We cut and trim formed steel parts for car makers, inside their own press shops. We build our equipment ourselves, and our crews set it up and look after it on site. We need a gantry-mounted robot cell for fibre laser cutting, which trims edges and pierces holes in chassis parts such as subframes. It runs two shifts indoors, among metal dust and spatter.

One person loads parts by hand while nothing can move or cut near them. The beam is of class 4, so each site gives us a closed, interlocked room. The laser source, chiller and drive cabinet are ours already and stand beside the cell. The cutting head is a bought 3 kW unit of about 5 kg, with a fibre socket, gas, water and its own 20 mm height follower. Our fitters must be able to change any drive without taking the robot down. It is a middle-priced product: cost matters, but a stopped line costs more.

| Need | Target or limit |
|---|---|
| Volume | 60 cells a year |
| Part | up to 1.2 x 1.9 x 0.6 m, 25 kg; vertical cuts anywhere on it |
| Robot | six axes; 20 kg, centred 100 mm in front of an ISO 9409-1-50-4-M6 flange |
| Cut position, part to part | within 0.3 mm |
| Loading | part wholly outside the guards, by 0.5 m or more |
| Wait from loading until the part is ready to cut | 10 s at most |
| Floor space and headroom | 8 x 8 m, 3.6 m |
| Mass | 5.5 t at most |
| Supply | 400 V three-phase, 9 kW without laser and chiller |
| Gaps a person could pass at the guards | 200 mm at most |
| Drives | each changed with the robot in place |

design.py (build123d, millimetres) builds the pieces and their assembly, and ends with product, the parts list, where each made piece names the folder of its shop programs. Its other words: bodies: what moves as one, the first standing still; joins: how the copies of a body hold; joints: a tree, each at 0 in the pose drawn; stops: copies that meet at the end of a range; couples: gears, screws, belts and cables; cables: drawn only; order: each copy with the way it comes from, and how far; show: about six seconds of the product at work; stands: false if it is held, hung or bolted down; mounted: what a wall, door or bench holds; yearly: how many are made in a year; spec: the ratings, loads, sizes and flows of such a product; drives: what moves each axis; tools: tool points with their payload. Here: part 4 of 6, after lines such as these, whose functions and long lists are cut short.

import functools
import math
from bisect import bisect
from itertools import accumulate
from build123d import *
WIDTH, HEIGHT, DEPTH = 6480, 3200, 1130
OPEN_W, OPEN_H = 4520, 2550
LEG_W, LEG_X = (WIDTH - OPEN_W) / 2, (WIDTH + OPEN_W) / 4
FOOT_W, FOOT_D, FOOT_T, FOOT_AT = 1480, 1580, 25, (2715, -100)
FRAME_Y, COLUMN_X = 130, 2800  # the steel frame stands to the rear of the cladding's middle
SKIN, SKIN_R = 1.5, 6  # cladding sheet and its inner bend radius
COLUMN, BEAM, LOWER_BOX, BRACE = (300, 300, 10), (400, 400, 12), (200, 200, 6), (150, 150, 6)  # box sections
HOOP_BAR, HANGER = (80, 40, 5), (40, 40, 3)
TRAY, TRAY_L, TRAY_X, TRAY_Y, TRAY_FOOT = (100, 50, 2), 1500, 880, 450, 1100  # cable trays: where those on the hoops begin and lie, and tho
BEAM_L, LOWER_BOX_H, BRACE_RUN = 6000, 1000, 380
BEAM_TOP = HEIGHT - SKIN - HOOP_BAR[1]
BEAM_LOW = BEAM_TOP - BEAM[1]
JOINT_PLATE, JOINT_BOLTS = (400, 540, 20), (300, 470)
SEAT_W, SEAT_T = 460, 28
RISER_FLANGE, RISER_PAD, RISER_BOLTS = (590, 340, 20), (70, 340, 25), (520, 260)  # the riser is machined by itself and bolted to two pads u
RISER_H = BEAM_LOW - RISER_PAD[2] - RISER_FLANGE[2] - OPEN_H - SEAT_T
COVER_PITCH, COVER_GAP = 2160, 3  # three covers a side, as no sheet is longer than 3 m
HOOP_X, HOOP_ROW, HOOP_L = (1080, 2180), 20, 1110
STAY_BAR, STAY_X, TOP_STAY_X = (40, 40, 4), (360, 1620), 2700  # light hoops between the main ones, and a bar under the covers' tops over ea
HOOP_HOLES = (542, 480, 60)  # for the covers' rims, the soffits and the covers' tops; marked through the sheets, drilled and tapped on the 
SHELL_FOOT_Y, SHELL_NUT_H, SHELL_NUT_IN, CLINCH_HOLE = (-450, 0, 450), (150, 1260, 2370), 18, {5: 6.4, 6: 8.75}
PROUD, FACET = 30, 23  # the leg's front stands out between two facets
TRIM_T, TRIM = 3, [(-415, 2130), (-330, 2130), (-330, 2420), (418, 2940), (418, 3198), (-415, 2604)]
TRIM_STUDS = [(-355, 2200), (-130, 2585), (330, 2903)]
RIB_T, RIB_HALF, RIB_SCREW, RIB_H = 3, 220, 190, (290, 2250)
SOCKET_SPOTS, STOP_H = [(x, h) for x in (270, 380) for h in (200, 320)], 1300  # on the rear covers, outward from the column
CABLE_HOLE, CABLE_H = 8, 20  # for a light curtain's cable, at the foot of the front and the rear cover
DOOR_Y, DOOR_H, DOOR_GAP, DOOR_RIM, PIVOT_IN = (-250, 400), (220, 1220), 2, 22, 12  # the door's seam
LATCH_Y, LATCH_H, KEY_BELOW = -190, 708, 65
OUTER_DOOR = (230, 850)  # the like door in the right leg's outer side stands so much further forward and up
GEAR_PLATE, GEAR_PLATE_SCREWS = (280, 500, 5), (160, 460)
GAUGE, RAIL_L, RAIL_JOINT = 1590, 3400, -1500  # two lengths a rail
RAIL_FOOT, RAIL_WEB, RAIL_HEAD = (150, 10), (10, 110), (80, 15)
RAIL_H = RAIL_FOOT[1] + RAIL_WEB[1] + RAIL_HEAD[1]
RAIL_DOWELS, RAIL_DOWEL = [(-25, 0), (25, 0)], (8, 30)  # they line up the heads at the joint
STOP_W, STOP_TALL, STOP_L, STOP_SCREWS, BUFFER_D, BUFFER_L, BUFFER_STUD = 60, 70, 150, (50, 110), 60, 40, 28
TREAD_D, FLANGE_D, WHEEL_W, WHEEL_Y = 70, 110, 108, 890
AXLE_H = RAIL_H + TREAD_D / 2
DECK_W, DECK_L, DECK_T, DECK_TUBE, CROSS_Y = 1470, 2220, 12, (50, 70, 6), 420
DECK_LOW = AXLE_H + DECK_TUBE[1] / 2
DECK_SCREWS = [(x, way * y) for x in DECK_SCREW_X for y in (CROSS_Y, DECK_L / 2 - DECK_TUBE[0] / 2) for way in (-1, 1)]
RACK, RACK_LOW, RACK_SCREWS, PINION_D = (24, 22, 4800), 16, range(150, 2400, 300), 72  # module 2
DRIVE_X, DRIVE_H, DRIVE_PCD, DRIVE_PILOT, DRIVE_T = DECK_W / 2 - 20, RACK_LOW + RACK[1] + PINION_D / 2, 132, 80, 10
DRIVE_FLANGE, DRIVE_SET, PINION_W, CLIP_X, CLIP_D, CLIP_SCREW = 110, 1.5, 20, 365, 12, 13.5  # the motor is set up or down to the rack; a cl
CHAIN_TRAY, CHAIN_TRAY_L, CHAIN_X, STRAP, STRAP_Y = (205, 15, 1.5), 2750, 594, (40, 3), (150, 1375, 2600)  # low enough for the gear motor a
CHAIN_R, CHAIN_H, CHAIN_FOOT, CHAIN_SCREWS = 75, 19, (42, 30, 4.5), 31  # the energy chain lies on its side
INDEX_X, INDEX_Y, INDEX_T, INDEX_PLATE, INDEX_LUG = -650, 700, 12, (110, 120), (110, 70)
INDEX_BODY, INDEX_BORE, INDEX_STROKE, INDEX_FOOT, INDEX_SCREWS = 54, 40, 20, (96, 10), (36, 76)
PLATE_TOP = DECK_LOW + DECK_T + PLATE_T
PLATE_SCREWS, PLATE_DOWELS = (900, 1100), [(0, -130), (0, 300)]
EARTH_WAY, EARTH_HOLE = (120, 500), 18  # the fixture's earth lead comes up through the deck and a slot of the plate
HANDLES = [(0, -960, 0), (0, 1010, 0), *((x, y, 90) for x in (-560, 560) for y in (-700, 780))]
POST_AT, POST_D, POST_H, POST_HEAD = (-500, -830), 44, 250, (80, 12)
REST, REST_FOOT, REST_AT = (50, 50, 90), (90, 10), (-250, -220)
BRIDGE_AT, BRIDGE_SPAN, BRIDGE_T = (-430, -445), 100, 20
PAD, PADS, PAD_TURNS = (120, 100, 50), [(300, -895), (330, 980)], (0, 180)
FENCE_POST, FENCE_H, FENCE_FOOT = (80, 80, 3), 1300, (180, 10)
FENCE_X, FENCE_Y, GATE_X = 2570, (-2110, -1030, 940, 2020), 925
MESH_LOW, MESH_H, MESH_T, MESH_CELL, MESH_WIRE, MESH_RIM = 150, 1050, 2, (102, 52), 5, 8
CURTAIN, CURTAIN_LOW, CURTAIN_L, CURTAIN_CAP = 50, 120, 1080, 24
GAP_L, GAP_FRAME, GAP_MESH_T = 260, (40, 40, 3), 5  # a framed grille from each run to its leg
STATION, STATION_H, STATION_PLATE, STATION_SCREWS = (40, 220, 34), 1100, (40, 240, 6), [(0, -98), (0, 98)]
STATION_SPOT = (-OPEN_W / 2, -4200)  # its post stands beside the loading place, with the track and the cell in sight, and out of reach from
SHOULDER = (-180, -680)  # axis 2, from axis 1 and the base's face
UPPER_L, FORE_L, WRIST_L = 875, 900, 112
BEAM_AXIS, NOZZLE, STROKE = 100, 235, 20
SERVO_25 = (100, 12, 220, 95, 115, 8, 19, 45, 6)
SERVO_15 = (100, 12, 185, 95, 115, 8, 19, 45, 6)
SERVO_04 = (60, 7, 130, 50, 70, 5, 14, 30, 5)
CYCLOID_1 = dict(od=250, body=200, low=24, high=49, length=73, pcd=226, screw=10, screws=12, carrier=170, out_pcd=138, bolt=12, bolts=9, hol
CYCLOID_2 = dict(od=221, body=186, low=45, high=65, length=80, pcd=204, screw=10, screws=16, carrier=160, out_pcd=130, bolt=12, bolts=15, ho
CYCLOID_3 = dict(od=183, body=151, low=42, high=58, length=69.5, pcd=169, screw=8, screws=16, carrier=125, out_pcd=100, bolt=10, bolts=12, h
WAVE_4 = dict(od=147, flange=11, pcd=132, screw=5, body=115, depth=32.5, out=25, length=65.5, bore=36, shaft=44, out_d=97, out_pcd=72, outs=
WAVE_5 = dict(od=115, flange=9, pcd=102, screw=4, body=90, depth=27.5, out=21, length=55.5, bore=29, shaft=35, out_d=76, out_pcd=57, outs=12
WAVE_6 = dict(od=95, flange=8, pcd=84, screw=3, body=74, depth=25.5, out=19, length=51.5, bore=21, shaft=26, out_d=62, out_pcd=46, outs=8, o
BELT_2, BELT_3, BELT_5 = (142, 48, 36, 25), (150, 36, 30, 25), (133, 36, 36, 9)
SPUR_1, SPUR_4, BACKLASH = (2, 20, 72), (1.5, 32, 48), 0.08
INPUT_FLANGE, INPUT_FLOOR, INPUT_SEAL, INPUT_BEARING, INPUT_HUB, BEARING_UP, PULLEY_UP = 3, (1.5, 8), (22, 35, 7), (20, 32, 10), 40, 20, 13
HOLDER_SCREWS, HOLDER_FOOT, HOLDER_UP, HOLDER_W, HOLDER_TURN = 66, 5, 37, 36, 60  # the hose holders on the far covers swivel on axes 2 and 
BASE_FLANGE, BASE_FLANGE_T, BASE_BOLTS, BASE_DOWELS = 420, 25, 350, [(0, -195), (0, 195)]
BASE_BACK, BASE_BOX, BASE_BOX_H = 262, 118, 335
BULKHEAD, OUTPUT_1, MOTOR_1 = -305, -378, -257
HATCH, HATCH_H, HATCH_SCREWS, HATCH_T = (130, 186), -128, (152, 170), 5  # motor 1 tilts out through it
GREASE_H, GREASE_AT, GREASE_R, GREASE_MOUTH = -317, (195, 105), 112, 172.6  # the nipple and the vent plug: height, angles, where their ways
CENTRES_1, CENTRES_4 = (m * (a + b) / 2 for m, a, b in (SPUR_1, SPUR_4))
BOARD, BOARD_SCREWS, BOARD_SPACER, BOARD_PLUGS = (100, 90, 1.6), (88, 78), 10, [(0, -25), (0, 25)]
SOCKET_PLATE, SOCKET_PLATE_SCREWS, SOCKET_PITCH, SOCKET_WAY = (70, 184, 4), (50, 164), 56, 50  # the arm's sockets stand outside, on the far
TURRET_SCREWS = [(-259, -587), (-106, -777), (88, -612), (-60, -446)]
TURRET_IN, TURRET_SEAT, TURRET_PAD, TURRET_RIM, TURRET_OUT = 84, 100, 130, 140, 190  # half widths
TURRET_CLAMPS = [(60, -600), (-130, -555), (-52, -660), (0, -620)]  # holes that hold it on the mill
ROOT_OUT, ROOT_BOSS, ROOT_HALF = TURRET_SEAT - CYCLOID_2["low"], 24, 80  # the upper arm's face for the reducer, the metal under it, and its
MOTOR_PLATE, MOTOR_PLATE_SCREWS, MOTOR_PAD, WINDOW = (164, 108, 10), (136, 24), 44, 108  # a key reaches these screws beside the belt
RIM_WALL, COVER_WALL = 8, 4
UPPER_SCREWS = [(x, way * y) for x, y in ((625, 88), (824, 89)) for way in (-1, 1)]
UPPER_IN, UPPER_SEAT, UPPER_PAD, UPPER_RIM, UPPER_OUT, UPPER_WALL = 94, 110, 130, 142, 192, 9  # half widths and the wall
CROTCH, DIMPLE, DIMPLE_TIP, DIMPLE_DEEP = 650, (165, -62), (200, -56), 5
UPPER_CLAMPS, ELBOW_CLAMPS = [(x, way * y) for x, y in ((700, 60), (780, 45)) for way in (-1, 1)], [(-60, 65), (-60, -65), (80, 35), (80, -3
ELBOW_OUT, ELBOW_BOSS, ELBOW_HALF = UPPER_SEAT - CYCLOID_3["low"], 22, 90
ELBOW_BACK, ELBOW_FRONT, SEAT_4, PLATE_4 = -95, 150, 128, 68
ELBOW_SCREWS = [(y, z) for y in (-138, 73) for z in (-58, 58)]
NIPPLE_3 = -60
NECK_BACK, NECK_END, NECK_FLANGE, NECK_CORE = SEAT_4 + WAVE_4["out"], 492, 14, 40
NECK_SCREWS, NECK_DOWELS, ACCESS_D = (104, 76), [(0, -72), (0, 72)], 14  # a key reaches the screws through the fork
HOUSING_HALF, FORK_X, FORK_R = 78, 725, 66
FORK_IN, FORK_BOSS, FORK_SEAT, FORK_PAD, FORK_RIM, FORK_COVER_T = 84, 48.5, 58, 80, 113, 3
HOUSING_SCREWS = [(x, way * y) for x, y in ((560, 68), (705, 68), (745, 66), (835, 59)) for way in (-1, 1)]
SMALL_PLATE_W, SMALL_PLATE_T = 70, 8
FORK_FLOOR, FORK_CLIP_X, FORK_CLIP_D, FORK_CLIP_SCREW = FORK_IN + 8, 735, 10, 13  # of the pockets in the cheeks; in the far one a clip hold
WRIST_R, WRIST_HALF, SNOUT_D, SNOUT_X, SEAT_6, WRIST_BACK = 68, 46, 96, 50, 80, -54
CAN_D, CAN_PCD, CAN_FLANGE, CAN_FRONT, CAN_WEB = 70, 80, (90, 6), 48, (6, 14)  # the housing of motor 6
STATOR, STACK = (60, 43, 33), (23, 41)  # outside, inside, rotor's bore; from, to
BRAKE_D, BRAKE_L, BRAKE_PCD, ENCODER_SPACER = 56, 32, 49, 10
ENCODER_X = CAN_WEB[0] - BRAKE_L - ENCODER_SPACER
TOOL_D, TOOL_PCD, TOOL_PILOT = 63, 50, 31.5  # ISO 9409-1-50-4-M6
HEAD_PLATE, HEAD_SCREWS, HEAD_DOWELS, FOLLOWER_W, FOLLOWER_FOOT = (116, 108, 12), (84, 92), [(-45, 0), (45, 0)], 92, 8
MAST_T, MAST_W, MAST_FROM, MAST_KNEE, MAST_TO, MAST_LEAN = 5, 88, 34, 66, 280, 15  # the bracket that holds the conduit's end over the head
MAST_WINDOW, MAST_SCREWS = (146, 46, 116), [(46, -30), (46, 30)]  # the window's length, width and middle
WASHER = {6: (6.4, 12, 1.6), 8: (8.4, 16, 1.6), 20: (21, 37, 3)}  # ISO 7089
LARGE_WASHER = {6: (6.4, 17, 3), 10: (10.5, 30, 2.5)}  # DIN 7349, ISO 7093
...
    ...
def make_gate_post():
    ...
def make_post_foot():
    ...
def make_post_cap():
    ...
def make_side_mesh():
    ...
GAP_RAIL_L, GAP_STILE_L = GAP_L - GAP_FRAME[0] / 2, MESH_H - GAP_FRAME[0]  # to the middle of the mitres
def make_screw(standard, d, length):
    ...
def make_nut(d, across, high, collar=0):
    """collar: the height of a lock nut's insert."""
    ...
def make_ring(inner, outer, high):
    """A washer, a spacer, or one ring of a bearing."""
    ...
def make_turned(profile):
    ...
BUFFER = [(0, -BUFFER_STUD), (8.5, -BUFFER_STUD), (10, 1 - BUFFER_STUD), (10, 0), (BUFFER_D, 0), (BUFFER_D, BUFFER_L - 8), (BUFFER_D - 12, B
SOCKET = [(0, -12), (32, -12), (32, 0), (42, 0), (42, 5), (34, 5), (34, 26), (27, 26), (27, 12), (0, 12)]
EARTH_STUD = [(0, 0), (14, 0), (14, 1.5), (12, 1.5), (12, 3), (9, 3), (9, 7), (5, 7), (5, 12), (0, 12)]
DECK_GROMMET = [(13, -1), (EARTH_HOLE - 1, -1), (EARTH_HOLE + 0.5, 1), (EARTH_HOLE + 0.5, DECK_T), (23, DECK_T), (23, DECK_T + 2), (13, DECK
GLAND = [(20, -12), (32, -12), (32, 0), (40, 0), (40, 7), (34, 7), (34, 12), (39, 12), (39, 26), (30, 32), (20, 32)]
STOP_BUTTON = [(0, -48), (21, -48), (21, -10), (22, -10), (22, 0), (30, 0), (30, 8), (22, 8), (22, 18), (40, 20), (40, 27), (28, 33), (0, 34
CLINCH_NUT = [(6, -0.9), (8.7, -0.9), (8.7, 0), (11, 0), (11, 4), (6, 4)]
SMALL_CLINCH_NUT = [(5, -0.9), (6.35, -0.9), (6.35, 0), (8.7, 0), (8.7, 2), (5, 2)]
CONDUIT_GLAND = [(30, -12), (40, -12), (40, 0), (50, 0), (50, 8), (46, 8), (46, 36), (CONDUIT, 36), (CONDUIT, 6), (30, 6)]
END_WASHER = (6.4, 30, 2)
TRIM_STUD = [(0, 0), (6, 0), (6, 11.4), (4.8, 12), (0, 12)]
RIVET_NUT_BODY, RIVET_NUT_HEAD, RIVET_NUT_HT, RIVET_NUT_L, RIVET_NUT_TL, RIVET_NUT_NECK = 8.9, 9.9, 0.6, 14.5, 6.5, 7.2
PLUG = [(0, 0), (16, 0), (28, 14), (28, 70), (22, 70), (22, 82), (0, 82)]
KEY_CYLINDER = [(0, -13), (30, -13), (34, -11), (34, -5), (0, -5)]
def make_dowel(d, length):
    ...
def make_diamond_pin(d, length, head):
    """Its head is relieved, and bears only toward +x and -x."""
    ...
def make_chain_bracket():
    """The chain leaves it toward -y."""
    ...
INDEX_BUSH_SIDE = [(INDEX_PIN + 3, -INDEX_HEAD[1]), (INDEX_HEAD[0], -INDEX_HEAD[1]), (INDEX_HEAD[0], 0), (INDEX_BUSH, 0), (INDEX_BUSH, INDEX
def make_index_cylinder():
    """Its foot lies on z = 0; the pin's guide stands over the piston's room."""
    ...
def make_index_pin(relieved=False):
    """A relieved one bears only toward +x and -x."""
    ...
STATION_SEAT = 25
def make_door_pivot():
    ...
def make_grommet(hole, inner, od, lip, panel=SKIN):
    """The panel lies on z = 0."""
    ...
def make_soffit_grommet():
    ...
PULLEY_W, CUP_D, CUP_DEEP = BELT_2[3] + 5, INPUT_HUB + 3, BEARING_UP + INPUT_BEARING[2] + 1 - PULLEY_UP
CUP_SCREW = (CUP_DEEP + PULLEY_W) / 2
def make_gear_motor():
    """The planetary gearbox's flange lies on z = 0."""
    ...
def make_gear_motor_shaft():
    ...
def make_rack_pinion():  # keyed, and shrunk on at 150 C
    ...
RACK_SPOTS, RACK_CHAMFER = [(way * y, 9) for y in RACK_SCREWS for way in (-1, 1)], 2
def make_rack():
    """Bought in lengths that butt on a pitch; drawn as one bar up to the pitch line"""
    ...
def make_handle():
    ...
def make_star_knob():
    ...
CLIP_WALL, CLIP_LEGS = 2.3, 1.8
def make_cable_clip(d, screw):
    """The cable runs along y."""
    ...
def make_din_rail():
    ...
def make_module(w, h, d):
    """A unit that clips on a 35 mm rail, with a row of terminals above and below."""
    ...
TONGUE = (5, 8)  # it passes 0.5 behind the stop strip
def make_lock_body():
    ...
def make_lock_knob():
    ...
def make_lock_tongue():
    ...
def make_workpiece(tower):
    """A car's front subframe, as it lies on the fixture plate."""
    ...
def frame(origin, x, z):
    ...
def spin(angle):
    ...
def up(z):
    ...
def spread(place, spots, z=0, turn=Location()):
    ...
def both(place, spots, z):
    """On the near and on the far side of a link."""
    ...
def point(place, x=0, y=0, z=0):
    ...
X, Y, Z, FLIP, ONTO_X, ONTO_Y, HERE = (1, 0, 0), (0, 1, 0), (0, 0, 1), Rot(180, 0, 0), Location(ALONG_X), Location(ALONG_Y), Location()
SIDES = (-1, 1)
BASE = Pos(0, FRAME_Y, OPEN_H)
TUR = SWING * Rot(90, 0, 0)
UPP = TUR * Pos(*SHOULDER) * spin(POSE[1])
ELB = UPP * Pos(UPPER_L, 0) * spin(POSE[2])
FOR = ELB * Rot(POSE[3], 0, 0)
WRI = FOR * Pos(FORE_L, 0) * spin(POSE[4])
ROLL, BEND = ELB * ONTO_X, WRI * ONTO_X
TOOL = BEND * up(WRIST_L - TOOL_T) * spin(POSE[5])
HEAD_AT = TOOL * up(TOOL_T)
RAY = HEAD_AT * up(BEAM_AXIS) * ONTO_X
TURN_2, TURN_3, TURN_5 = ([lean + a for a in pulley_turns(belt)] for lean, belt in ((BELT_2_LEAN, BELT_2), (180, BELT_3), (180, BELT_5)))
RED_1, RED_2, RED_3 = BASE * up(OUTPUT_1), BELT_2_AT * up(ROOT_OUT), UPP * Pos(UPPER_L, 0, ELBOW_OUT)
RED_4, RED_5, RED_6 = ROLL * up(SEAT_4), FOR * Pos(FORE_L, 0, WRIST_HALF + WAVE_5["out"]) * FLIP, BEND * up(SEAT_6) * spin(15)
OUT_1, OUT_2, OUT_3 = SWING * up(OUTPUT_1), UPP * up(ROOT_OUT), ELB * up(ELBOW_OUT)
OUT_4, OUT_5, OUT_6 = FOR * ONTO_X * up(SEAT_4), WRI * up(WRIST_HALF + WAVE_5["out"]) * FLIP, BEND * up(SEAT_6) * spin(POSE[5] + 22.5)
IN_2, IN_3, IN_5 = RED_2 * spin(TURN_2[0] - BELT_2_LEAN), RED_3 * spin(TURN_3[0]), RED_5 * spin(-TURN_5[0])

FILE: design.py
MOT_1, MOT_2, MOT_3 = BASE * Pos(CENTRES_1, 0, MOTOR_1) * FLIP, TUR * Pos(*MOTOR_2, TURRET_PAD), UPP * Pos(*MOTOR_3, UPPER_PAD) * spin(90)
MOT_4, MOT_5 = ROLL * Pos(-CENTRES_4, 0, PLATE_4 - SMALL_PLATE_T), FOR * Pos(*MOTOR_5, FORK_PAD)
ROT_1, ROT_2, ROT_3, ROT_4, ROT_5 = MOT_1 * spin(180 / SPUR_1[1]), MOT_2 * spin(TURN_2[1]), MOT_3 * spin(TURN_3[1] - 90), MOT_4 * spin(180 / SPUR_4[1]), MOT_5 * spin(TURN_5[1])
PULLEY_2, PULLEY_3 = ROOT_OUT + CYCLOID_2["length"] + PULLEY_UP, ELBOW_OUT + CYCLOID_3["length"] + PULLEY_UP
PULLEY_5 = WRIST_HALF + WAVE_5["length"] - 6
GEAR_1, GEAR_4 = RED_1 * up(CYCLOID_1["length"] + 5), RED_4 * up(WAVE_4["out"] + 1 - WAVE_4["length"]) * FLIP
PIN_1, PIN_4 = ROT_1 * up(SERVO_25[7] - PINION_1[0] - PINION_1[2]), ROT_4 * up(SERVO_04[7] - PINION_4[0] - PINION_4[2])
JOURNALS = [TUR * Pos(*SHOULDER, -TURRET_SEAT) * FLIP, UPP * Pos(UPPER_L, 0, -UPPER_SEAT) * FLIP]
JOURNAL_5 = FOR * Pos(FORE_L, 0, -FORK_SEAT) * FLIP
CASE_4 = MOT_4 * up(SMALL_PLATE_T)
FITTING_4 = MOT_4 * Pos(*GREASE_4) * FLIP
GREASE_WAYS = [BASE * Location(face) * up(GREASE_MOUTH) for face in GREASE_FACES]
HATCH_AT = BASE * Location(HATCH_FACE) * up(BASE_BACK)
INPUT_COVERS = [(RED_2, CYCLOID_2), (RED_3 * spin(180), CYCLOID_3)]
INPUT_BACKS = [IN_2 * up(CYCLOID_2["length"]), IN_3 * up(CYCLOID_3["length"])]
GREASE_PORTS = [spread(p, grease_ports(u), u["length"] + INPUT_FLOOR[1]) for p, u in INPUT_COVERS]
NIPPLES = [GREASE_WAYS[0], ELB * ONTO_Y * Pos(0, NIPPLE_3, 105.5)]
SOCKET_PLATE_AT = BASE * Location(SOCKET_FACE)
ARM_SOCKETS = spread(SOCKET_PLATE_AT, SOCKET_ROW, SOCKET_PLATE[2])
HOLDERS = [TUR * Pos(*SHOULDER, -TURRET_OUT) * FLIP, UPP * Pos(UPPER_L, 0, -UPPER_OUT) * FLIP * spin(HOLDER_TURN)]
EARTH_6 = BEND * frame((0, -CAN_WAY[3], CAN_EARTH[0][0]), (0, 0, -1), (0, -1, 0))
GUIDE_AT, FORK_CLIP_AT = WRI * FLIP, FOR * frame((FORK_CLIP_X, 0, -FORK_FLOOR), Y, (0, 0, -1))
CONDUIT_ENDS = [Pos(*FIBRE_WAY, OPEN_H) * FLIP, RAY * up(MAST_TO)]
# The portal's legs, left then right
FRONTS = [frame((way * LEG_X, -DEPTH / 2 - PROUD + SKIN, 0), X, (0, -1, 0)) for way in SIDES]
FRONTS_TURNED = [FRONTS[0] * Rot(0, 180, 0), FRONTS[1]]
REARS = [frame((way * LEG_X, DEPTH / 2, FOOT_T), (-1, 0, 0), Y) for way in SIDES]
INNER_SIDE, OUTER_SIDE = (frame((x, 0, FOOT_T), (0, -1, 0), (-1, 0, 0)) for x in (-OPEN_W / 2, WIDTH / 2))
DOORS = [INNER_SIDE, OUTER_SIDE * Pos(*OUTER_DOOR)]
LOCKS = [p * Pos(*LATCH) for p in DOORS]
HINGES = [p * frame((PIVOT[0], h, PIVOT[1]), (-way, 0, 0), (0, way, 0)) for p in DOORS for h, way in zip(DOOR_UP, (1, -1))]
GEAR_AT = frame((COLUMN[0] / 2 - COLUMN_X, FRAME_Y, LATCH_H), Y, X)
DIN_AT = GEAR_AT * Pos(0, DIN_SCREWS[0][1], GEAR_PLATE[2])
END_NUTS = [Pos(way * (WIDTH / 2 - SHELL_NUT_IN), y, OPEN_H + SKIN) for way in SIDES for y in SHELL_FOOT_Y]
TRIM_NUTS = [p * Pos(side * x, y) * FLIP for p, side in zip(FRONTS, SIDES) for x, y in TRIM_STUDS]
MODULES, MODULE_X = [(45, 99, 114), (55, 124, 117), (62, 60, 47)], (-62, -8, 55)
HOOPS, HOOP_TOP = [way * x for way in SIDES for x in HOOP_X], OPEN_H + SKIN + HOOP_BAR[1]
STAYS = [way * x for way in SIDES for x in STAY_X]
RISER_TOP = BASE * up(SEAT_T + RISER_H)
COVERS = {(way, k): frame((k * COVER_PITCH, way * DEPTH / 2, OPEN_H), (way, 0, 0), (0, -way, 0)) for way in SIDES for k in (-1, 0, 1)}
END_TOPS = [Pos(way * TOP_ROWS[1], y, HEIGHT) for way in SIDES for y in SCREW_LINES]
JOINTS = [Pos(way * COLUMN_X, FRAME_Y, BEAM_LOW - JOINT_PLATE[2]) for way in SIDES]
# Track and trolley
RAILS = [frame((side * GAUGE / 2, RAIL_JOINT, 0), (-way, 0, 0), (0, way, 0)) for side in SIDES for way in SIDES]
STOPS = [Pos(side * GAUGE / 2, RAIL_JOINT + way * (RAIL_L - STOP_L), RAIL_H) * spin(90 - 90 * way) for side in SIDES for way in SIDES]
RACK_AT = Pos(GAUGE / 2 - RAIL_WEB[0] / 2, RAIL_JOINT, RACK_LOW)
AXLES = [frame((side * DECK_W / 2, way * WHEEL_Y, AXLE_H), Y, (side, 0, 0)) for side in SIDES for way in SIDES]
DRIVE, CLIP_AT = frame((DRIVE_X, 0, DRIVE_H), Y, X), Pos(CLIP_X, CROSS_Y, AXLE_H - DECK_TUBE[1] / 2) * FLIP
CHAIN_TRAYS = [Pos(CHAIN_X, RAIL_JOINT, STRAP[1]) * spin(90 - 90 * way) for way in SIDES]
CHAIN_ENDS = [CHAIN_TRAYS[1] * Pos(CHAIN_R, CROSS_Y, CHAIN_TRAY[2]), Pos(TOW_X, CROSS_Y, TOW_LOW) * Rot(0, 180, 0)]
PLUG_AT, INDEX_PLUG_AT = (frame((x, RAIL_JOINT + RAIL_L - 100, 14), X, Y) for x in (CHAIN_X + CHAIN_R, INDEX_X))
INDEXES = [Pos(INDEX_X, way * INDEX_Y) for way in SIDES]
FIXTURE, PLATE_LOW = up(PLATE_TOP), up(DECK_LOW + DECK_T)
TOWER = [round(v) for v in point(FIXTURE.inverse() * RAY, z=-NOZZLE - 4)]
TOWER[2] -= 2
# Fence: the gate posts carry the light curtains and look toward the track
GATES = [Pos(way * x, y) * spin(90 + 90 * way) for x, y in ((FENCE_X, FENCE_Y[0]), (GATE_X, FENCE_Y[3])) for way in SIDES]
POSTS = [Pos(way * FENCE_X, y) for way in SIDES for y in FENCE_Y[1:]]
GAPS = [Pos(way * FENCE_X, y, MESH_LOW + MESH_H / 2) * spin(turn) for y, turn in ((FENCE_Y[1] + FENCE_POST[0] / 2, 180), (FENCE_Y[2] - FENCE_POST[0] / 2, 0)) for way in SIDES]
FENCE_RUNS = [("Side mesh-1", "Gate post-1", "Fence post-1"), ("Side mesh-2", "Fence post-2", "Fence post-3"), ("Side mesh-3", "Gate post-2", "Fence post-4"), ("Side mesh-4", "Fence post-5", "Fence post-6"),
              ("Rear mesh-1", "Fence post-3", "Gate post-3"), ("Rear mesh-2", "Gate post-4", "Fence post-6"), ("Gap mesh-1", "Fence post-1"), ("Gap mesh-2", "Fence post-4"), ("Gap mesh-3", "Fence post-2"), ("Gap mesh-4", "Fence post-5")]
STATION_POST = Pos(*STATION_SPOT)
STATION_AT = STATION_POST * frame((0, -FENCE_POST[1] / 2, STATION_H), X, (0, -1, 0))
CURTAINS = [p * Pos(FENCE_POST[0] / 2 + RIVET_NUT_HT, 0, CURTAIN_LOW) for p in GATES]
WHEEL_BEARINGS = [p * up(AXLE_OUT + z) for p in AXLES for z in (0, WHEEL_W - WHEEL_BEARING[2])]
ARM_BEARINGS = [UPP * up(12 - ROOT_HALF), ELB * up(12 - ELBOW_HALF)]
SOCKETS = [p * Pos(-way * x, h, SKIN) for p, way in zip(REARS, SIDES) for x, h in SOCKET_SPOTS]
EARTHS = [GEAR_AT * Pos(110, 170, GEAR_PLATE[2]), REARS[0] * Pos(-270, 440) * FLIP, *(INNER_SIDE * Pos(PIVOT[0] + x, 500, SKIN) for x in (-60, 60)),
          *(Pos(side * (GAUGE / 2 - 55), RAIL_JOINT + RAIL_L - 350, RAIL_FOOT[1]) for side in SIDES),
          Pos(TOW_X - 80, CROSS_Y + DECK_TUBE[0] / 2, AXLE_H) * ONTO_Y, FIXTURE * Pos(EARTH_WAY[0], EARTH_WAY[1] + 70)]
BUTTONS = [p * Pos(0, STOP_H, SKIN) for p in REARS]

AT = {  # the places of the pieces that have several copies
    "Foot plate": [Pos(-FOOT_AT[0], FOOT_AT[1], FOOT_T) * Rot(0, 180, 0), Pos(*FOOT_AT)],
    "Column": [Pos(way * COLUMN_X, FRAME_Y, FOOT_T) * spin(90 + 90 * way) for way in SIDES],
    "Lower box": [Pos(way * COLUMN_X, FRAME_Y + side * (COLUMN[1] + LOWER_BOX[1]) / 2, FOOT_T) for way in SIDES for side in SIDES],
    "Lower box lid": [Pos(way * COLUMN_X, FRAME_Y + side * (COLUMN[1] + LOWER_BOX[1]) / 2, FOOT_T + LOWER_BOX_H) for way in SIDES for side in SIDES],
    "Joint plate": [p * up(z) for z in (-JOINT_PLATE[2], 0) for p in JOINTS],
    "Joint nut": [q for p in JOINTS for q in spread(p, corners(*JOINT_BOLTS), -JOINT_PLATE[2], FLIP)],
    "Knee brace": [Pos(way * (COLUMN_X - COLUMN[0] / 2), FRAME_Y, BEAM_LOW - BRACE_RUN) * spin(90 + 90 * way) * Rot(0, 45, 0) for way in SIDES],
    "Riser rib": [BASE * up(SEAT_T) * spin(a) * frame((COLUMN[0] / 2, y + RISER_RIB_T / 2, 0), X, (0, -1, 0)) for a in (0, 180) for y in (-110, 110)],
    "Riser pad": [RISER_TOP * Pos(way * RISER_BOLTS[0] / 2, 0, RISER_FLANGE[2]) for way in SIDES],
    "Hoop bar": [frame((x, 0, z), (-way, 0, 0), Y) for z, way in ((BEAM_TOP + HOOP_BAR[1] / 2, 1), (OPEN_H + SKIN + HOOP_BAR[1] / 2, -1)) for x in HOOPS],
    "Stay bar": [frame((x, 0, OPEN_H + SKIN + STAY_BAR[1] / 2), X, Y) for x in STAYS] + [frame((x, 0, BEAM_TOP + STAY_BAR[1] / 2), (-1, 0, 0), Y) for x in (*STAYS, -TOP_STAY_X, TOP_STAY_X)],
    "Hoop hanger": [Pos(x, way * (HOOP_L / 2 - 30), HOOP_TOP) for x in HOOPS + STAYS for way in SIDES],
    "Cable tray": [frame((way * COLUMN_X, FRAME_Y + COLUMN[1] / 2, TRAY_FOOT), (-1, 0, 0), Y) for way in SIDES] + [Pos(way * TRAY_X, TRAY_Y, HOOP_TOP) * spin(-90 * way) for way in SIDES],
    "Beam cover": [COVERS[way, 0] for way in SIDES],
    "End cover left": [COVERS[way, way] for way in SIDES],
    "End cover right": [COVERS[way, -way] for way in SIDES],
    "Small clinch nut": [p * up(-2 * SKIN) * FLIP for p in END_TOPS] + spread(CHAIN_TRAYS[1], CHAIN_END, 0, FLIP),
    "Side soffit": [up(OPEN_H) * spin(a) for a in (180, 0)],
    "Leg side": [frame((x, 0, FOOT_T), Y, X) for x in (-WIDTH / 2, OPEN_W / 2)],
    "Leg front": FRONTS,
    "Beam end": [frame((way * WIDTH / 2, 0, OPEN_H), (0, -way, 0), (-way, 0, 0)) for way in SIDES],
    "Trim": [FRONTS_TURNED[0] * up(-SKIN - TRIM_T), FRONTS[1] * up(SKIN)],
    "Trim stud": [p * up(-SKIN - TRIM_T) for p in TRIM_NUTS],
    "Trim nut": TRIM_NUTS,
    "Shell foot washer": spread(up(FOOT_T + SKIN), [(side * (FOOT_AT[0] + x), FOOT_AT[1] + y) for side in SIDES for x, y in FOOT_SCREWS]),
    "Panel rib": [p * Pos(0, h) * spin(a) for p, a in zip(FRONTS, (180, 0)) for h in RIB_H],
    "Leg rear cover": [REARS[0], REARS[1] * up(SKIN) * Rot(0, 180, 0)],
    "Clinch nut": [q for p in REARS for q in spread(p, REAR_SCREWS, -SKIN, FLIP)] + END_NUTS,
    "Rib nut": [p * Pos(x, h, SKIN + RIB_T) for p in FRONTS for h in RIB_H for x, _ in RIB_HOLES],
    "Service door": DOORS,
    "Door stop": [p * Pos(DOOR_X[1] + 5, DOOR_UP[0], SKIN + DOOR_STOP[1] / 2) * Rot(-90, 0, 0) for p in DOORS],
    "Door lock": LOCKS,
    "Door lock knob": LOCKS,
    "Door lock tongue": LOCKS,
    "Door lock cylinder": [p * Pos(0, -KEY_BELOW) for p in LOCKS],
    "Door bracket": [p * up(-BRACKET_T) for p in HINGES],
    "Door washer": HINGES,
    "Door pivot": HINGES,
    "Motor socket": SOCKETS[2:4],
    "Service gland": SOCKETS[4:7],
    "Socket nut": [p * up(-SKIN) * FLIP for p in SOCKETS],
    "Cable grommet": [p * Pos(0, FOOT_T + CABLE_H) for p in FRONTS] + [p * Pos(0, CABLE_H) for p in REARS],
    "Stop button": BUTTONS,
    "Earth stud": EARTHS,
    "Panel nut": [*(p * up(-SKIN) * FLIP for p in BUTTONS), *(p * up(SKIN) for p in LOCKS)],
    "Rail foot": [p * Pos(0, RAIL_FOOT[1] / 2) for p in RAILS],
    "Rail web": [p * Pos(0, RAIL_FOOT[1] + RAIL_WEB[1] / 2) for p in RAILS[:2]],
    "Rack web": [p * Pos(0, RAIL_FOOT[1] + RAIL_WEB[1] / 2) for p in RAILS[2:]],
    "Rail head": [p * Pos(0, RAIL_H - RAIL_HEAD[1] / 2) for p in RAILS],
    "Rail dowel": [q for p in RAILS[::2] for q in spread(p * Pos(0, RAIL_H - RAIL_HEAD[1] / 2), RAIL_DOWELS, -RAIL_DOWEL[1] / 2)],
    "Chain tray": CHAIN_TRAYS,
    "Tray strap": [Pos(GAUGE / 2 - RAIL_FOOT[0] / 2, RAIL_JOINT + way * y) for way in SIDES for y in STRAP_Y],
    "Chain bracket": CHAIN_ENDS,
    "Index plate": INDEXES,
    "Index cylinder": [p * up(INDEX_T) for p in INDEXES],
    "Index lug": [p * up(LUG_LOW) for p in INDEXES],
    "Index bush": [p * up(LUG_LOW) for p in INDEXES],
    "End stop": STOPS,
    "Buffer": [p * up(TREAD_D / 2) * Rot(90, 0, 0) for p in STOPS],
    "Trolley side": [frame((way * (DECK_W - DECK_TUBE[0]) / 2, 0, AXLE_H), (way, 0, 0), (0, -way, 0)) for way in SIDES],
    "Trolley end": [frame((0, way * (DECK_L - DECK_TUBE[0]) / 2, AXLE_H), (0, way, 0), (way, 0, 0)) for way in SIDES],
    "Trolley cross tube": [frame((0, way * CROSS_Y, AXLE_H), Y, X) for way in SIDES],
    "Wheel axle": AXLES,
    "Axle sleeve": AXLES,
    "Axle nut washer": [p * up(AXLE_IN) * FLIP for p in AXLES],
    "Axle nut": [p * up(AXLE_IN - WASHER[20][2]) * FLIP for p in AXLES],
    "Axle washer": [p * up(AXLE_END) for p in AXLES],
    "Trolley wheel": [p * up(AXLE_OUT) for p in AXLES[:2]],
    "Guide wheel": [p * up(AXLE_OUT) for p in AXLES[2:]],
    "Wheel bearing inner ring": WHEEL_BEARINGS,
    "Wheel bearing outer ring": WHEEL_BEARINGS,
    "Fixture washer": spread(FIXTURE, corners(*PLATE_SCREWS)),
    "Handle": [FIXTURE * Pos(x, y) * spin(a) for x, y, a in HANDLES],
    "Rest foot": spread(FIXTURE, RESTS),
    "Clamp pad": [FIXTURE * Pos(*at) * spin(a) for at, a in zip(PADS, PAD_TURNS)],
    "Clamp knob": [FIXTURE * Pos(*at) * spin(a) * Pos(*KNOB_AT, PAD[2] + 6) for at, a in zip(PADS, PAD_TURNS)],
    "Fence post": [p * up(FENCE_FOOT[1]) for p in POSTS],
    "Gate post": [p * up(FENCE_FOOT[1]) for p in GATES],
    "Post foot": [*POSTS, *GATES, STATION_POST],
    "Post cap": [p * up(FENCE_H - POST_CAP_T) for p in (*POSTS, *GATES, STATION_POST)],
    "Side mesh": [frame((way * FENCE_X - MESH_T / 2, y + FENCE_POST[0] / 2, MESH_LOW), Y, X) for way in SIDES for y in FENCE_Y[::2]],
    "Rear mesh": [frame((x + FENCE_POST[0] / 2, FENCE_Y[3] + MESH_T / 2, MESH_LOW), X, (0, -1, 0)) for x in (-FENCE_X, GATE_X)],
    "Gap rail": [p * frame((0, 0, way * GAP_STILE_L / 2), (0, 0, way), (0, -1, 0)) for p in GAPS for way in SIDES],
    "Gap stile": [p * Pos(0, -GAP_RAIL_L) * spin(-90) for p in GAPS],
    "Gap mesh": [p * frame((-GAP_MESH_T / 2, GAP_FRAME[0] - GAP_L, GAP_FRAME[0] - MESH_H / 2), Y, X) for p in GAPS],
    "Rivet nut": [p * Pos(FENCE_POST[0] / 2, 0, CURTAIN_LOW + h) * ONTO_X for p in GATES for h in CURTAIN_SCREWS],
    "Light curtain": CURTAINS,
    "Light curtain window": CURTAINS,
    "Light curtain cap": [p * up(h) for p in CURTAINS for h in CURTAIN_SCREWS],
    "Grease nipple": NIPPLES + [nipple for nipple, _ in GREASE_PORTS],
    "Drain plug": [drain for _, drain in GREASE_PORTS],
    "Nipple cap": NIPPLES,
    "Arm motor socket": ARM_SOCKETS[:2],
    "Arm motor plug": ARM_SOCKETS[:2],
    "Arm socket nut": [p * up(-SOCKET_PLATE[2]) * FLIP for p in ARM_SOCKETS],
    "Input seal": [p * up(u["length"] + INPUT_FLOOR[0] + INPUT_SEAL[2]) * FLIP for p, u in INPUT_COVERS],
    "Input bearing inner ring": [p * up(BEARING_UP) for p in INPUT_BACKS],
    "Input bearing outer ring": [p * up(BEARING_UP) for p in INPUT_BACKS],
    "Pulley key": INPUT_BACKS,
    "Pulley washer": [p * up(PULLEY_UP + PULLEY_W) for p in INPUT_BACKS],
    "Axis 4 fitted screw": spread(MOT_4, PLATE_4_FITTED, 0, FLIP),
    "Access plug": spread(FOR * ONTO_X, corners(*NECK_SCREWS), FORK_X),
    "Hose holder": HOLDERS,
    "Holder nut": [q for p in HOLDERS for q in spread(p, ring(2, HOLDER_SCREWS, 90), -COVER_WALL, FLIP)],
    "Conduit gland": CONDUIT_ENDS,
    "Conduit nut": [p * up(-t) * FLIP for p, t in zip(CONDUIT_ENDS, (SKIN, MAST_T))],
    "Head dowel": spread(HEAD_AT, HEAD_DOWELS, HEAD_PLATE[2] - 8),
    "Board spacer": spread(HATCH_AT, corners(*BOARD_SCREWS), -BOARD_SPACER) + spread(BEND, ring(3, BRAKE_PCD, 90), ENCODER_X),
    "Large motor": [MOT_1, MOT_2],
    "Large motor rotor": [ROT_1, ROT_2],
    "Small motor": [MOT_4, MOT_5],
    "Small motor rotor": [ROT_4, ROT_5],
    "Motor plate": [MOT_2, MOT_3],
    "Axis 2 plate washer": spread(MOT_2, corners(*MOTOR_PLATE_SCREWS), MOTOR_PLATE[2]),
    "Axis 3 plate washer": spread(MOT_3, corners(*MOTOR_PLATE_SCREWS), MOTOR_PLATE[2]),
    "Axis 5 plate washer": spread(MOT_5, PLATE_5_SCREWS, SMALL_PLATE_T),
    "Hole plug": both(TUR, TURRET_CLAMPS, TURRET_IN + 9) + both(UPP, UPPER_CLAMPS, UPPER_IN + 9) + spread(UPP, [DIMPLE], ROOT_HALF - DIMPLE_DEEP) + both(ELB, ELBOW_CLAMPS, ELBOW_HALF - 4.5),
    "Journal": JOURNALS,
    "Journal bearing inner ring": ARM_BEARINGS,
    "Journal bearing outer ring": ARM_BEARINGS,
    "Journal seal": [p * up(-11) for p in ARM_BEARINGS],
    "Wrist cover": [FOR, FOR * FLIP],
    "Fork cover": [FOR, FOR * FLIP],
    "Neck dowel": spread(FOR * ONTO_X, NECK_DOWELS, NECK_END - 8),
    "Axis 6 winding": [BEND * up(STACK[1]), BEND * up(STACK[0]) * FLIP],
    "Head lens": [RAY * up(z) for z in (40, -20)],
    "Head window": [RAY * up(z) for z in (70, -86)],
}
PULLEY_AT = {"Axis 2 pulley": IN_2 * up(PULLEY_2 - ROOT_OUT), "Axis 2 motor pulley": ROT_2 * up(PULLEY_2 - TURRET_PAD), "Axis 3 pulley": IN_3 * up(PULLEY_3 - ELBOW_OUT),
             "Axis 3 motor pulley": ROT_3 * up(PULLEY_3 - UPPER_PAD), "Axis 5 motor pulley": ROT_5 * up(PULLEY_5 - FORK_PAD)}
PULLEY_5_AT = IN_5 * FLIP * up(PULLEY_5 - WRIST_HALF - WAVE_5["out"])
HUBS = [(PIN_1, PINION_1[2] / 2, SERVO_25), (PULLEY_AT["Axis 2 pulley"], CUP_SCREW, SERVO_25), (PULLEY_AT["Axis 2 motor pulley"], PULLEY_W / 2, SERVO_25), (PULLEY_AT["Axis 3 pulley"], CUP_SCREW, SERVO_25),
        (PULLEY_AT["Axis 3 motor pulley"], PULLEY_W / 2, SERVO_15), (PIN_4, PINION_4[2] / 2, SERVO_04), (PULLEY_AT["Axis 5 motor pulley"], (BELT_5[3] + 5) / 2, SERVO_04)]  # each with the height of its set screw


def cycloid_bolts(place, u):
    return spread(place, output_ring(u), u["length"] - u["bolt"] - 1)


def over(name, washer):
    return [place * up(washer[2]) for place in AT[name]]


CAP, BUTTON, SUNK = "ISO4762", "ISO7380", "ISO10642"
# In the arm and the trolley all screws are set with medium threadlocker, and the seats of the reducers, their covers, the gear case, the neck and motors 1 and 4 with flange sealant.
SCREWS = {  # standard, thread, length, places
    "Joint bolt": (CAP, 20, 65, [q for p in JOINTS for q in spread(p, corners(*JOINT_BOLTS), JOINT_PLATE[2])]),
    "Riser bolt": (CAP, 16, 40, spread(RISER_TOP, corners(*RISER_BOLTS), 0, FLIP)),
    "Cover top screw": (BUTTON, 5, 8, spread(up(HEIGHT), [(side * x, y) for side in SIDES for x in (*MIDDLE_ROWS, *END_ROWS, TOP_STAY_X) for y in SCREW_LINES])),
    "End top screw": (BUTTON, 5, 8, END_TOPS),

    "Cover rim screw": (BUTTON, 5, 8, spread(up(OPEN_H), [(side * x, way * HOOP_HOLES[0]) for side in SIDES for x in MIDDLE_ROWS + END_ROWS for way in SIDES], 0, FLIP)),
    "Soffit screw": (BUTTON, 5, 8, spread(up(OPEN_H), [(side * x, y) for side in SIDES for x in MIDDLE_ROWS + SOFFIT_ROWS for y in SCREW_LINES], 0, FLIP)),
    "Shell foot screw": (BUTTON, 6, 16, over("Shell foot washer", LARGE_WASHER[6])),
    "Panel screw": (BUTTON, 6, 10, [q for p in FRONTS for q in spread(p, FRONT_SCREWS[:4], 0, FLIP)]),
    "Rear cover screw": (BUTTON, 6, 8, [q for p in REARS for q in spread(p, REAR_SCREWS, SKIN)]),
    "Gear plate screw": (CAP, 6, 12, spread(GEAR_AT, corners(*GEAR_PLATE_SCREWS), GEAR_PLATE[2])),
    "DIN rail screw": (CAP, 4, 5, spread(GEAR_AT, DIN_SCREWS, GEAR_PLATE[2] + 1)),
    "Door stop screw": (CAP, 6, 8, [p * Pos(*BRACKET_STOP) for p in HINGES[::2]]),
    "Beam end screw": (BUTTON, 6, 8, [p * up(-2 * SKIN) * FLIP for p in END_NUTS]),
    "Tongue screw": (BUTTON, 4, 8, [p * up(TONGUE[1]) for p in LOCKS]),
    "Stop screw": (CAP, 12, 60, [p * Pos(0, y, STOP_TALL - STOP_SINK) for p in STOPS for y in STOP_SCREWS]),
    "Rack screw": (CAP, 6, 25, spread(RACK_AT * ONTO_X, RACK_SPOTS, 8 - RACK[0], FLIP)),
    "Axle screw": (BUTTON, 10, 16, over("Axle washer", LARGE_WASHER[10])),
    "Gear motor screw": (CAP, 6, 30, spread(DRIVE, DRIVE_SCREWS, -10, FLIP)),
    "Clip screw": (BUTTON, 5, 8, [CLIP_AT * Pos(CLIP_SCREW, 0, CLIP_LEGS)]),
    "Chain end screw": (BUTTON, 5, 8, spread(CHAIN_ENDS[0], ring(2, CHAIN_SCREWS), CHAIN_FOOT[2])),
    "Tow screw": (BUTTON, 5, 12, spread(CHAIN_ENDS[1], ring(2, CHAIN_SCREWS), CHAIN_FOOT[2])),
    "Index screw": (CAP, 6, 20, [q for p in AT["Index cylinder"] for q in spread(p, corners(*INDEX_SCREWS), INDEX_FOOT[1])]),
    "Station screw": (CAP, 5, 30, spread(STATION_AT, STATION_SCREWS, STATION_PLATE[2] + STATION_SEAT)),
    "Deck screw": (SUNK, 6, 20, spread(PLATE_LOW, DECK_SCREWS)),
    "Fixture screw": (CAP, 8, 25, over("Fixture washer", WASHER[8])),
    "Handle screw": (CAP, 8, 25, spread(FIXTURE, handle_screws(), 15)),
    "Support screw": (SUNK, 10, 30, spread(PLATE_LOW, [POST_AT, *PAD_SCREWS], 0, FLIP)),
    "Rest screw": (SUNK, 10, 40, spread(PLATE_LOW, RESTS, 0, FLIP)),
    "Curtain screw": (CAP, 6, 30, [p * up(h) * ONTO_X * up(14) for p in CURTAINS for h in CURTAIN_SCREWS]),
    "Base bolt": (CAP, 16, 50, spread(BASE, corners(BASE_BOLTS, BASE_BOLTS), -BASE_FLANGE_T, FLIP)),
    "Vent plug": ("ISO4026", 10, 10, GREASE_WAYS[1:]),
    "Socket plate screw": (SUNK, 4, 12, spread(SOCKET_PLATE_AT, corners(*SOCKET_PLATE_SCREWS), SOCKET_PLATE[2])),
    "Hatch screw": (CAP, 5, 16, spread(HATCH_AT, corners(*HATCH_SCREWS), HATCH_T)),
    "Board screw": (CAP, 3, 16, spread(HATCH_AT, corners(*BOARD_SCREWS), -BOARD_SPACER - BOARD[2], FLIP)),
    "Axis 1 case screw": (CAP, 10, 60, spread(BASE, GEAR_COVER_SCREWS, BULKHEAD + GEAR_COVER_FOOT)),
    "Axis 1 sunk screw": (CAP, 10, 35, spread(BASE, SUNK_CASE_SCREWS, BULKHEAD - CASE_SINK[1])),
    "Axis 1 output bolt": (CAP, 12, 80, cycloid_bolts(OUT_1, CYCLOID_1)),
    "Axis 1 wheel screw": (CAP, 6, 20, spread(GEAR_1, ring(6, WHEEL_1[3]), WHEEL_1[5])),
    "Axis 1 motor screw": (CAP, 8, 25, spread(MOT_1, ring(4, SERVO_25[4], 45), -SERVO_25[1], FLIP)),
    "Axis 2 case screw": (CAP, 10, 55, spread(RED_2, case_ring(CYCLOID_2), CYCLOID_2["length"] + INPUT_FLANGE)),
    "Axis 2 output bolt": (CAP, 12, 90, cycloid_bolts(OUT_2, CYCLOID_2)),
    "Axis 2 motor screw": (CAP, 8, 20, spread(MOT_2, ring(4, SERVO_25[4], 45), -SERVO_25[1], FLIP)),
    "Axis 2 plate screw": (BUTTON, 8, 25, over("Axis 2 plate washer", WASHER[8])),
    "Pulley screw": (BUTTON, 6, 16, over("Pulley washer", END_WASHER)),
    "Holder screw": (BUTTON, 5, 16, [q for p in HOLDERS for q in spread(p, ring(2, HOLDER_SCREWS, 90), HOLDER_FOOT)]),
    "Axis 2 journal screw": (CAP, 6, 25, spread(JOURNALS[0], ring(6, JOURNAL_PCD), 10)),
    "Shoulder cover screw": (CAP, 5, 20, both(TUR, TURRET_SCREWS, TURRET_RIM + 10)),
    "Axis 3 case screw": (CAP, 8, 45, spread(RED_3, case_ring(CYCLOID_3), CYCLOID_3["length"] + INPUT_FLANGE)),
    "Axis 3 output bolt": (CAP, 10, 80, cycloid_bolts(OUT_3, CYCLOID_3)),
    "Axis 3 motor screw": (CAP, 8, 20, spread(MOT_3, ring(4, SERVO_15[4], 45), -SERVO_15[1], FLIP)),
    "Axis 3 plate screw": (BUTTON, 8, 25, over("Axis 3 plate washer", WASHER[8])),
    "Axis 3 journal screw": (CAP, 6, 25, spread(JOURNALS[1], ring(6, JOURNAL_PCD), 10)),
    "Upper arm cover screw": (CAP, 5, 20, both(UPP, UPPER_SCREWS, UPPER_RIM + 10)),
    "Axis 4 case screw": (CAP, 5, 25, spread(RED_4, ring(12, WAVE_4["pcd"]), WAVE_4["flange"])),
    "Axis 4 output screw": (CAP, 5, 20, spread(OUT_4, ring(WAVE_4["outs"], WAVE_4["out_pcd"]), WAVE_4["out"] + NECK_FLANGE)),
    "Axis 4 wheel screw": (CAP, 4, 10, spread(GEAR_4, ring(6, WHEEL_4[3]), WHEEL_4[5])),
    "Axis 4 motor screw": (CAP, 5, 14, spread(MOT_4, ring(4, SERVO_04[4], 45), -SERVO_04[1], FLIP)),
    "Axis 4 plate screw": (CAP, 6, 20, spread(MOT_4, PLATE_4_PLAIN, 0, FLIP)),
    "Gear case screw": (CAP, 4, 16, spread(MOT_4, CASE_SCREWS, 0, FLIP)),
    "Axis 4 vent plug": ("ISO4026", 6, 6, spread(MOT_4, [VENT_4], 0, FLIP)),
    "Elbow cap screw": (CAP, 5, 16, spread(ROLL, ELBOW_SCREWS, ELBOW_BACK - 6, FLIP)),
    "Neck screw": (CAP, 8, 30, spread(FOR * ONTO_X, corners(*NECK_SCREWS), NECK_END + 14)),
    "Axis 5 case screw": (CAP, 4, 16, spread(RED_5, ring(12, WAVE_5["pcd"]), 0, FLIP)),
    "Axis 5 output screw": (CAP, 4, 12, spread(OUT_5, ring(WAVE_5["outs"], WAVE_5["out_pcd"]), WAVE_5["out"] + WRIST_FLOOR)),
    "Axis 5 pulley screw": (CAP, 3, 10, spread(PULLEY_5_AT, ring(6, WAVE_5["in_pcd"]), 11)),
    "Axis 5 motor screw": (CAP, 5, 14, spread(MOT_5, ring(4, SERVO_04[4], 45), -SERVO_04[1], FLIP)),
    "Axis 5 plate screw": (CAP, 6, 20, over("Axis 5 plate washer", WASHER[6])),
    "Axis 5 journal screw": (CAP, 5, 14, spread(JOURNAL_5, ring(6, WRIST_JOURNAL_PCD), 6)),
    "Wrist cover screw": (SUNK, 4, 12, both(FOR, HOUSING_SCREWS, FORK_RIM + FORK_COVER_T)),
    "Axis 6 case screw": (CAP, 3, 16, spread(RED_6, ring(12, WAVE_6["pcd"]), WAVE_6["flange"])),
    "Axis 6 rotor screw": (CAP, 3, 30, spread(BEND, ring(6, WAVE_6["in_pcd"]), STACK[0] - 0.5, FLIP)),
    "Axis 6 brake screw": (CAP, 3, 50, spread(BEND, ring(3, BRAKE_PCD, 90), ENCODER_X - BOARD[2], FLIP)),
    "Earth screw": (CAP, 4, 6, [EARTH_6 * up(0.8)]),
    "Lead guide screw": (CAP, 3, 12, spread(GUIDE_AT, GUIDE_SCREWS, GUIDE_SEAT)),
    "Fork clip screw": (BUTTON, 5, 10, [FORK_CLIP_AT * Pos(FORK_CLIP_SCREW, 0, CLIP_LEGS)]),
    "Wrist cap screw": (CAP, 4, 20, spread(BEND, ring(4, CAN_PCD, 45), CAN_BACK - 4, FLIP)),
    "Tool flange screw": (CAP, 4, 12, spread(TOOL, TOOL_SCREWS, TOOL_SINK)),
    "Head plate screw": (CAP, 6, 16, spread(HEAD_AT, ring(4, TOOL_PCD, 45), HEAD_SINK)),
    "Conduit bracket screw": (CAP, 6, 16, spread(HEAD_AT, MAST_SCREWS, -MAST_T, FLIP)),
    "Head screw": (CAP, 6, 20, spread(HEAD_AT, corners(*HEAD_SCREWS), HEAD_PLATE[2] + FOLLOWER_FOOT)),
    "Set screw": ("ISO4026", 5, 6, [p * up(high) * ONTO_Y * up(servo[6] / 2 + 6) for p, high, servo in HUBS]),
}
AT.update({name: row[3] for name, row in SCREWS.items()})


def copies(name, piece):
    return [place * piece for place in AT[name]]


def screws(name):
    return copies(name, make_screw(*SCREWS[name][:3]))


if __name__ == "__main__":
    assembly = Compound(children=[
        *copies("Foot plate", make_foot_plate()),  # Foot plate
        *copies("Column", make_column()),  # Column
        *copies("Lower box", make_lower_box()),  # Lower box
        *copies("Lower box lid", make_lower_box_lid()),  # Lower box lid
        *copies("Joint plate", make_joint_plate()),  # Joint plate
        *screws("Joint bolt"),  # Joint bolt
        *copies("Joint nut", make_nut(20, 30, 18)),  # Joint nut
        frame((-BEAM_L / 2, FRAME_Y, BEAM_TOP - BEAM[1] / 2), Y, X) * make_beam(),  # Beam-1
        *copies("Knee brace", make_knee_brace()),  # Knee brace
        BASE * up(SEAT_T) * make_riser(),  # Riser-1
        *copies("Riser rib", make_riser_rib()),  # Riser rib
        RISER_TOP * make_riser_flange(),  # Riser flange-1
        *copies("Riser pad", make_riser_pad()),  # Riser pad
        *screws("Riser bolt"),  # Riser bolt
        BASE * make_arm_seat(),  # Arm seat-1
        BASE * Pos(*BASE_DOWELS[0], -16) * make_dowel(12, 32),  # Seat dowel-1
        BASE * Pos(*BASE_DOWELS[1], 16) * FLIP * make_diamond_pin(12, 32, 16),  # Seat diamond pin-1
        *copies("Hoop bar", make_hoop_bar()),  # Hoop bar
        *copies("Stay bar", make_stay_bar()),  # Stay bar
        *copies("Hoop hanger", make_hoop_hanger()),  # Hoop hanger
        *copies("Cable tray", make_cable_tray()),  # Cable tray
        *copies("Beam cover", make_beam_cover()),  # Beam cover
        *copies("End cover left", make_end_cover_left()),  # End cover left
        *copies("End cover right", make_end_cover_right()),  # End cover right
        up(OPEN_H) * make_middle_soffit(),  # Middle soffit-1
        Pos(*LEAD_WAY, OPEN_H) * make_soffit_grommet(),  # Soffit grommet-1
        *copies("Conduit gland", make_turned(CONDUIT_GLAND)),  # Conduit gland
        *copies("Conduit nut", make_nut(40, 50, 6)),  # Conduit nut
        *copies("Side soffit", make_side_soffit()),  # Side soffit
        *screws("Cover top screw"),  # Cover top screw
        *screws("Cover rim screw"),  # Cover rim screw
        *screws("Soffit screw"),  # Soffit screw
        *copies("Leg side", make_leg_side()),  # Leg side
        INNER_SIDE * make_inner_door_side(),  # Inner door side-1
        OUTER_SIDE * make_outer_door_side(),  # Outer door side-1
        *copies("Leg front", make_leg_front()),  # Leg front
        FRONTS[0] * make_leg_head_left(),  # Leg head left-1
        FRONTS[1] * make_leg_head_right(),  # Leg head right-1
        *copies("Beam end", make_beam_end()),  # Beam end
        *screws("Beam end screw"),  # Beam end screw
        *copies("Small clinch nut", make_turned(SMALL_CLINCH_NUT)),  # Small clinch nut
        *screws("End top screw"),  # End top screw
        *copies("Trim", make_trim()),  # Trim
        FRONTS[0] * make_leg_panel_left(),  # Leg panel left-1
        FRONTS[1] * make_leg_panel_right(),  # Leg panel right-1
        *copies("Panel rib", make_panel_rib()),  # Panel rib
        *copies("Leg rear cover", make_leg_rear_cover()),  # Leg rear cover
        *copies("Clinch nut", make_turned(CLINCH_NUT)),  # Clinch nut
        *copies("Rib nut", make_turned(CLINCH_NUT)),  # Rib nut
        *copies("Shell foot washer", make_ring(*LARGE_WASHER[6])),  # Shell foot washer
        *screws("Shell foot screw"),  # Shell foot screw
        *copies("Trim stud", make_turned(TRIM_STUD)),  # Trim stud
        *copies("Trim nut", make_nut(6, 10, 5.2)),  # Trim nut
        *screws("Panel screw"),  # Panel screw
        *screws("Rear cover screw"),  # Rear cover screw
        *copies("Service door", make_service_door()),  # Service door
        *copies("Door stop", make_door_stop()),  # Door stop
        *copies("Door bracket", make_door_bracket()),  # Door bracket
        *screws("Door stop screw"),  # Door stop screw
        *copies("Door washer", make_ring(8.4, 16, DOOR_GAP)),  # Door washer
        *copies("Door pivot", make_door_pivot()),  # Door pivot
        *copies("Door lock", make_lock_body()),  # Door lock
        *copies("Door lock cylinder", make_turned(KEY_CYLINDER)),  # Door lock cylinder
        *copies("Door lock knob", make_lock_knob()),  # Door lock knob
        *copies("Door lock tongue", make_lock_tongue()),  # Door lock tongue
        *screws("Tongue screw"),  # Tongue screw
        *copies("Cable grommet", make_grommet(CABLE_HOLE, 5, 12, 1.8)),  # Cable grommet
        SOCKETS[0] * make_turned(SOCKET),  # Mains socket-1
        SOCKETS[1] * make_turned(SOCKET),  # Signal socket-1
        *copies("Motor socket", make_turned(SOCKET)),  # Motor socket
        *copies("Service gland", make_turned(GLAND)),  # Service gland
        SOCKETS[7] * make_turned(SOCKET),  # Head socket-1
        *copies("Socket nut", make_nut(32, 41, 5)),  # Socket nut
        *copies("Stop button", make_turned(STOP_BUTTON)),  # Stop button
        *copies("Panel nut", make_nut(22, 27, 3)),  # Panel nut
        GEAR_AT * make_gear_plate(),  # Gear plate-1
        *screws("Gear plate screw"),  # Gear plate screw
        *copies("Earth stud", make_turned(EARTH_STUD)),  # Earth stud
        DIN_AT * make_din_rail(),  # DIN rail-1
        *screws("DIN rail screw"),  # DIN rail screw
        DIN_AT * Pos(MODULE_X[0], 0) * make_module(*MODULES[0]),  # Safety relay-1
        DIN_AT * Pos(MODULE_X[1], 0) * make_module(*MODULES[1]),  # Power supply-1
        DIN_AT * Pos(MODULE_X[2], 0) * make_module(*MODULES[2]),  # Terminal block-1
        *copies("Rail foot", make_rail_foot()),  # Rail foot
        *copies("Rail web", make_rail_web()),  # Rail web
        *copies("Rack web", make_rack_web()),  # Rack web
        *copies("Rail head", make_rail_head()),  # Rail head
        *copies("Rail dowel", make_dowel(*RAIL_DOWEL)),  # Rail dowel
        *copies("Tray strap", make_tray_strap()),  # Tray strap
        *copies("Chain tray", make_chain_tray()),  # Chain tray
        *copies("Chain bracket", make_chain_bracket()),  # Chain bracket
        *screws("Chain end screw"),  # Chain end screw
        Pos(TOW_X, CROSS_Y, TOW_LOW) * make_tow_bar(),  # Tow bar-1
        *screws("Tow screw"),  # Tow screw
        *copies("Index plate", make_index_plate()),  # Index plate
        *copies("Index cylinder", make_index_cylinder()),  # Index cylinder
        INDEXES[0] * up(INDEX_T) * make_index_pin(),  # Index pin-1
        INDEXES[1] * up(INDEX_T) * make_index_pin(relieved=True),  # Index diamond pin-1
        *screws("Index screw"),  # Index screw
        INDEX_PLUG_AT * make_turned(PLUG),  # Index plug-1
        *copies("Index lug", make_index_lug()),  # Index lug
        *copies("Index bush", make_turned(INDEX_BUSH_SIDE)),  # Index bush
        *copies("End stop", make_end_stop()),  # End stop
        *copies("Buffer", make_turned(BUFFER)),  # Buffer
        *screws("Stop screw"),  # Stop screw
        RACK_AT * make_rack(),  # Rack-1
        *screws("Rack screw"),  # Rack screw
        *copies("Trolley side", make_trolley_side()),  # Trolley side
        *copies("Trolley end", make_trolley_end()),  # Trolley end
        *copies("Trolley cross tube", make_trolley_cross_tube()),  # Trolley cross tube
        DRIVE * make_drive_bracket(),  # Drive bracket-1
        DRIVE * up(DRIVE_T) * make_drive_clamp(),  # Drive clamp-1
        DRIVE * frame((0, HOOD_TOP, 2 * DRIVE_T), X, (0, -1, 0)) * make_pinion_hood(),  # Pinion hood-1
        DRIVE * make_gear_motor(),  # Trolley gear motor-1
        DRIVE * make_gear_motor_shaft(),  # Trolley gear motor shaft-1
        DRIVE * up(PINION_AT) * make_rack_pinion(),  # Rack pinion-1
        PLUG_AT * make_turned(PLUG),  # Track plug-1
        *screws("Gear motor screw"),  # Gear motor screw
        CLIP_AT * make_cable_clip(CLIP_D, CLIP_SCREW),  # Cable clip-1
        *screws("Clip screw"),  # Clip screw
        *copies("Axle sleeve", make_axle_sleeve()),  # Axle sleeve
        *copies("Wheel axle", make_wheel_axle()),  # Wheel axle
        *copies("Axle nut washer", make_ring(*WASHER[20])),  # Axle nut washer
        *copies("Axle nut", make_nut(20, 30, 18, 6)),  # Axle nut
        *copies("Trolley wheel", make_trolley_wheel()),  # Trolley wheel
        *copies("Guide wheel", make_guide_wheel()),  # Guide wheel
        *copies("Wheel bearing inner ring", make_ring(AXLE_D, 33.6, WHEEL_BEARING[2])),  # Wheel bearing inner ring
        *copies("Wheel bearing outer ring", make_ring(34.2, *WHEEL_BEARING[1:])),  # Wheel bearing outer ring
        *copies("Axle washer", make_ring(*LARGE_WASHER[10])),  # Axle washer
        *screws("Axle screw"),  # Axle screw
        up(DECK_LOW) * make_deck(),  # Deck-1
        *screws("Deck screw"),  # Deck screw
        Pos(*EARTH_WAY, DECK_LOW) * make_turned(DECK_GROMMET),  # Deck grommet-1
        PLATE_LOW * make_fixture_plate(),  # Fixture plate-1
        PLATE_LOW * Pos(*PLATE_DOWELS[0], -DECK_T) * make_dowel(12, 20),  # Fixture dowel-1
        PLATE_LOW * Pos(*PLATE_DOWELS[1], -DECK_T) * make_diamond_pin(12, 20, 8),  # Fixture diamond pin-1
        *copies("Fixture washer", make_ring(*WASHER[8])),  # Fixture washer
        *screws("Fixture screw"),  # Fixture screw
        *copies("Handle", make_handle()),  # Handle
        *screws("Handle screw"),  # Handle screw
        FIXTURE * Pos(*POST_AT) * make_support_post(),  # Support post-1
        *copies("Rest foot", make_rest_foot()),  # Rest foot
        FIXTURE * Pos(*REST_AT, REST_FOOT[1]) * make_rest_block(),  # Rest block-1

        FIXTURE * Pos(*BRIDGE_AT, REST_FOOT[1]) * make_rest_bridge(),  # Rest bridge-1
        *screws("Rest screw"),  # Rest screw
        *copies("Clamp pad", make_clamp_pad()),  # Clamp pad
        *screws("Support screw"),  # Support screw
        *copies("Clamp knob", make_star_knob()),  # Clamp knob
        FIXTURE * make_workpiece(TOWER),  # Workpiece-1
        *copies("Fence post", make_fence_post()),  # Fence post
        *copies("Gate post", make_gate_post()),  # Gate post
        *copies("Post foot", make_post_foot()),  # Post foot
        *copies("Post cap", make_post_cap()),  # Post cap
        *copies("Side mesh", make_side_mesh()),  # Side mesh
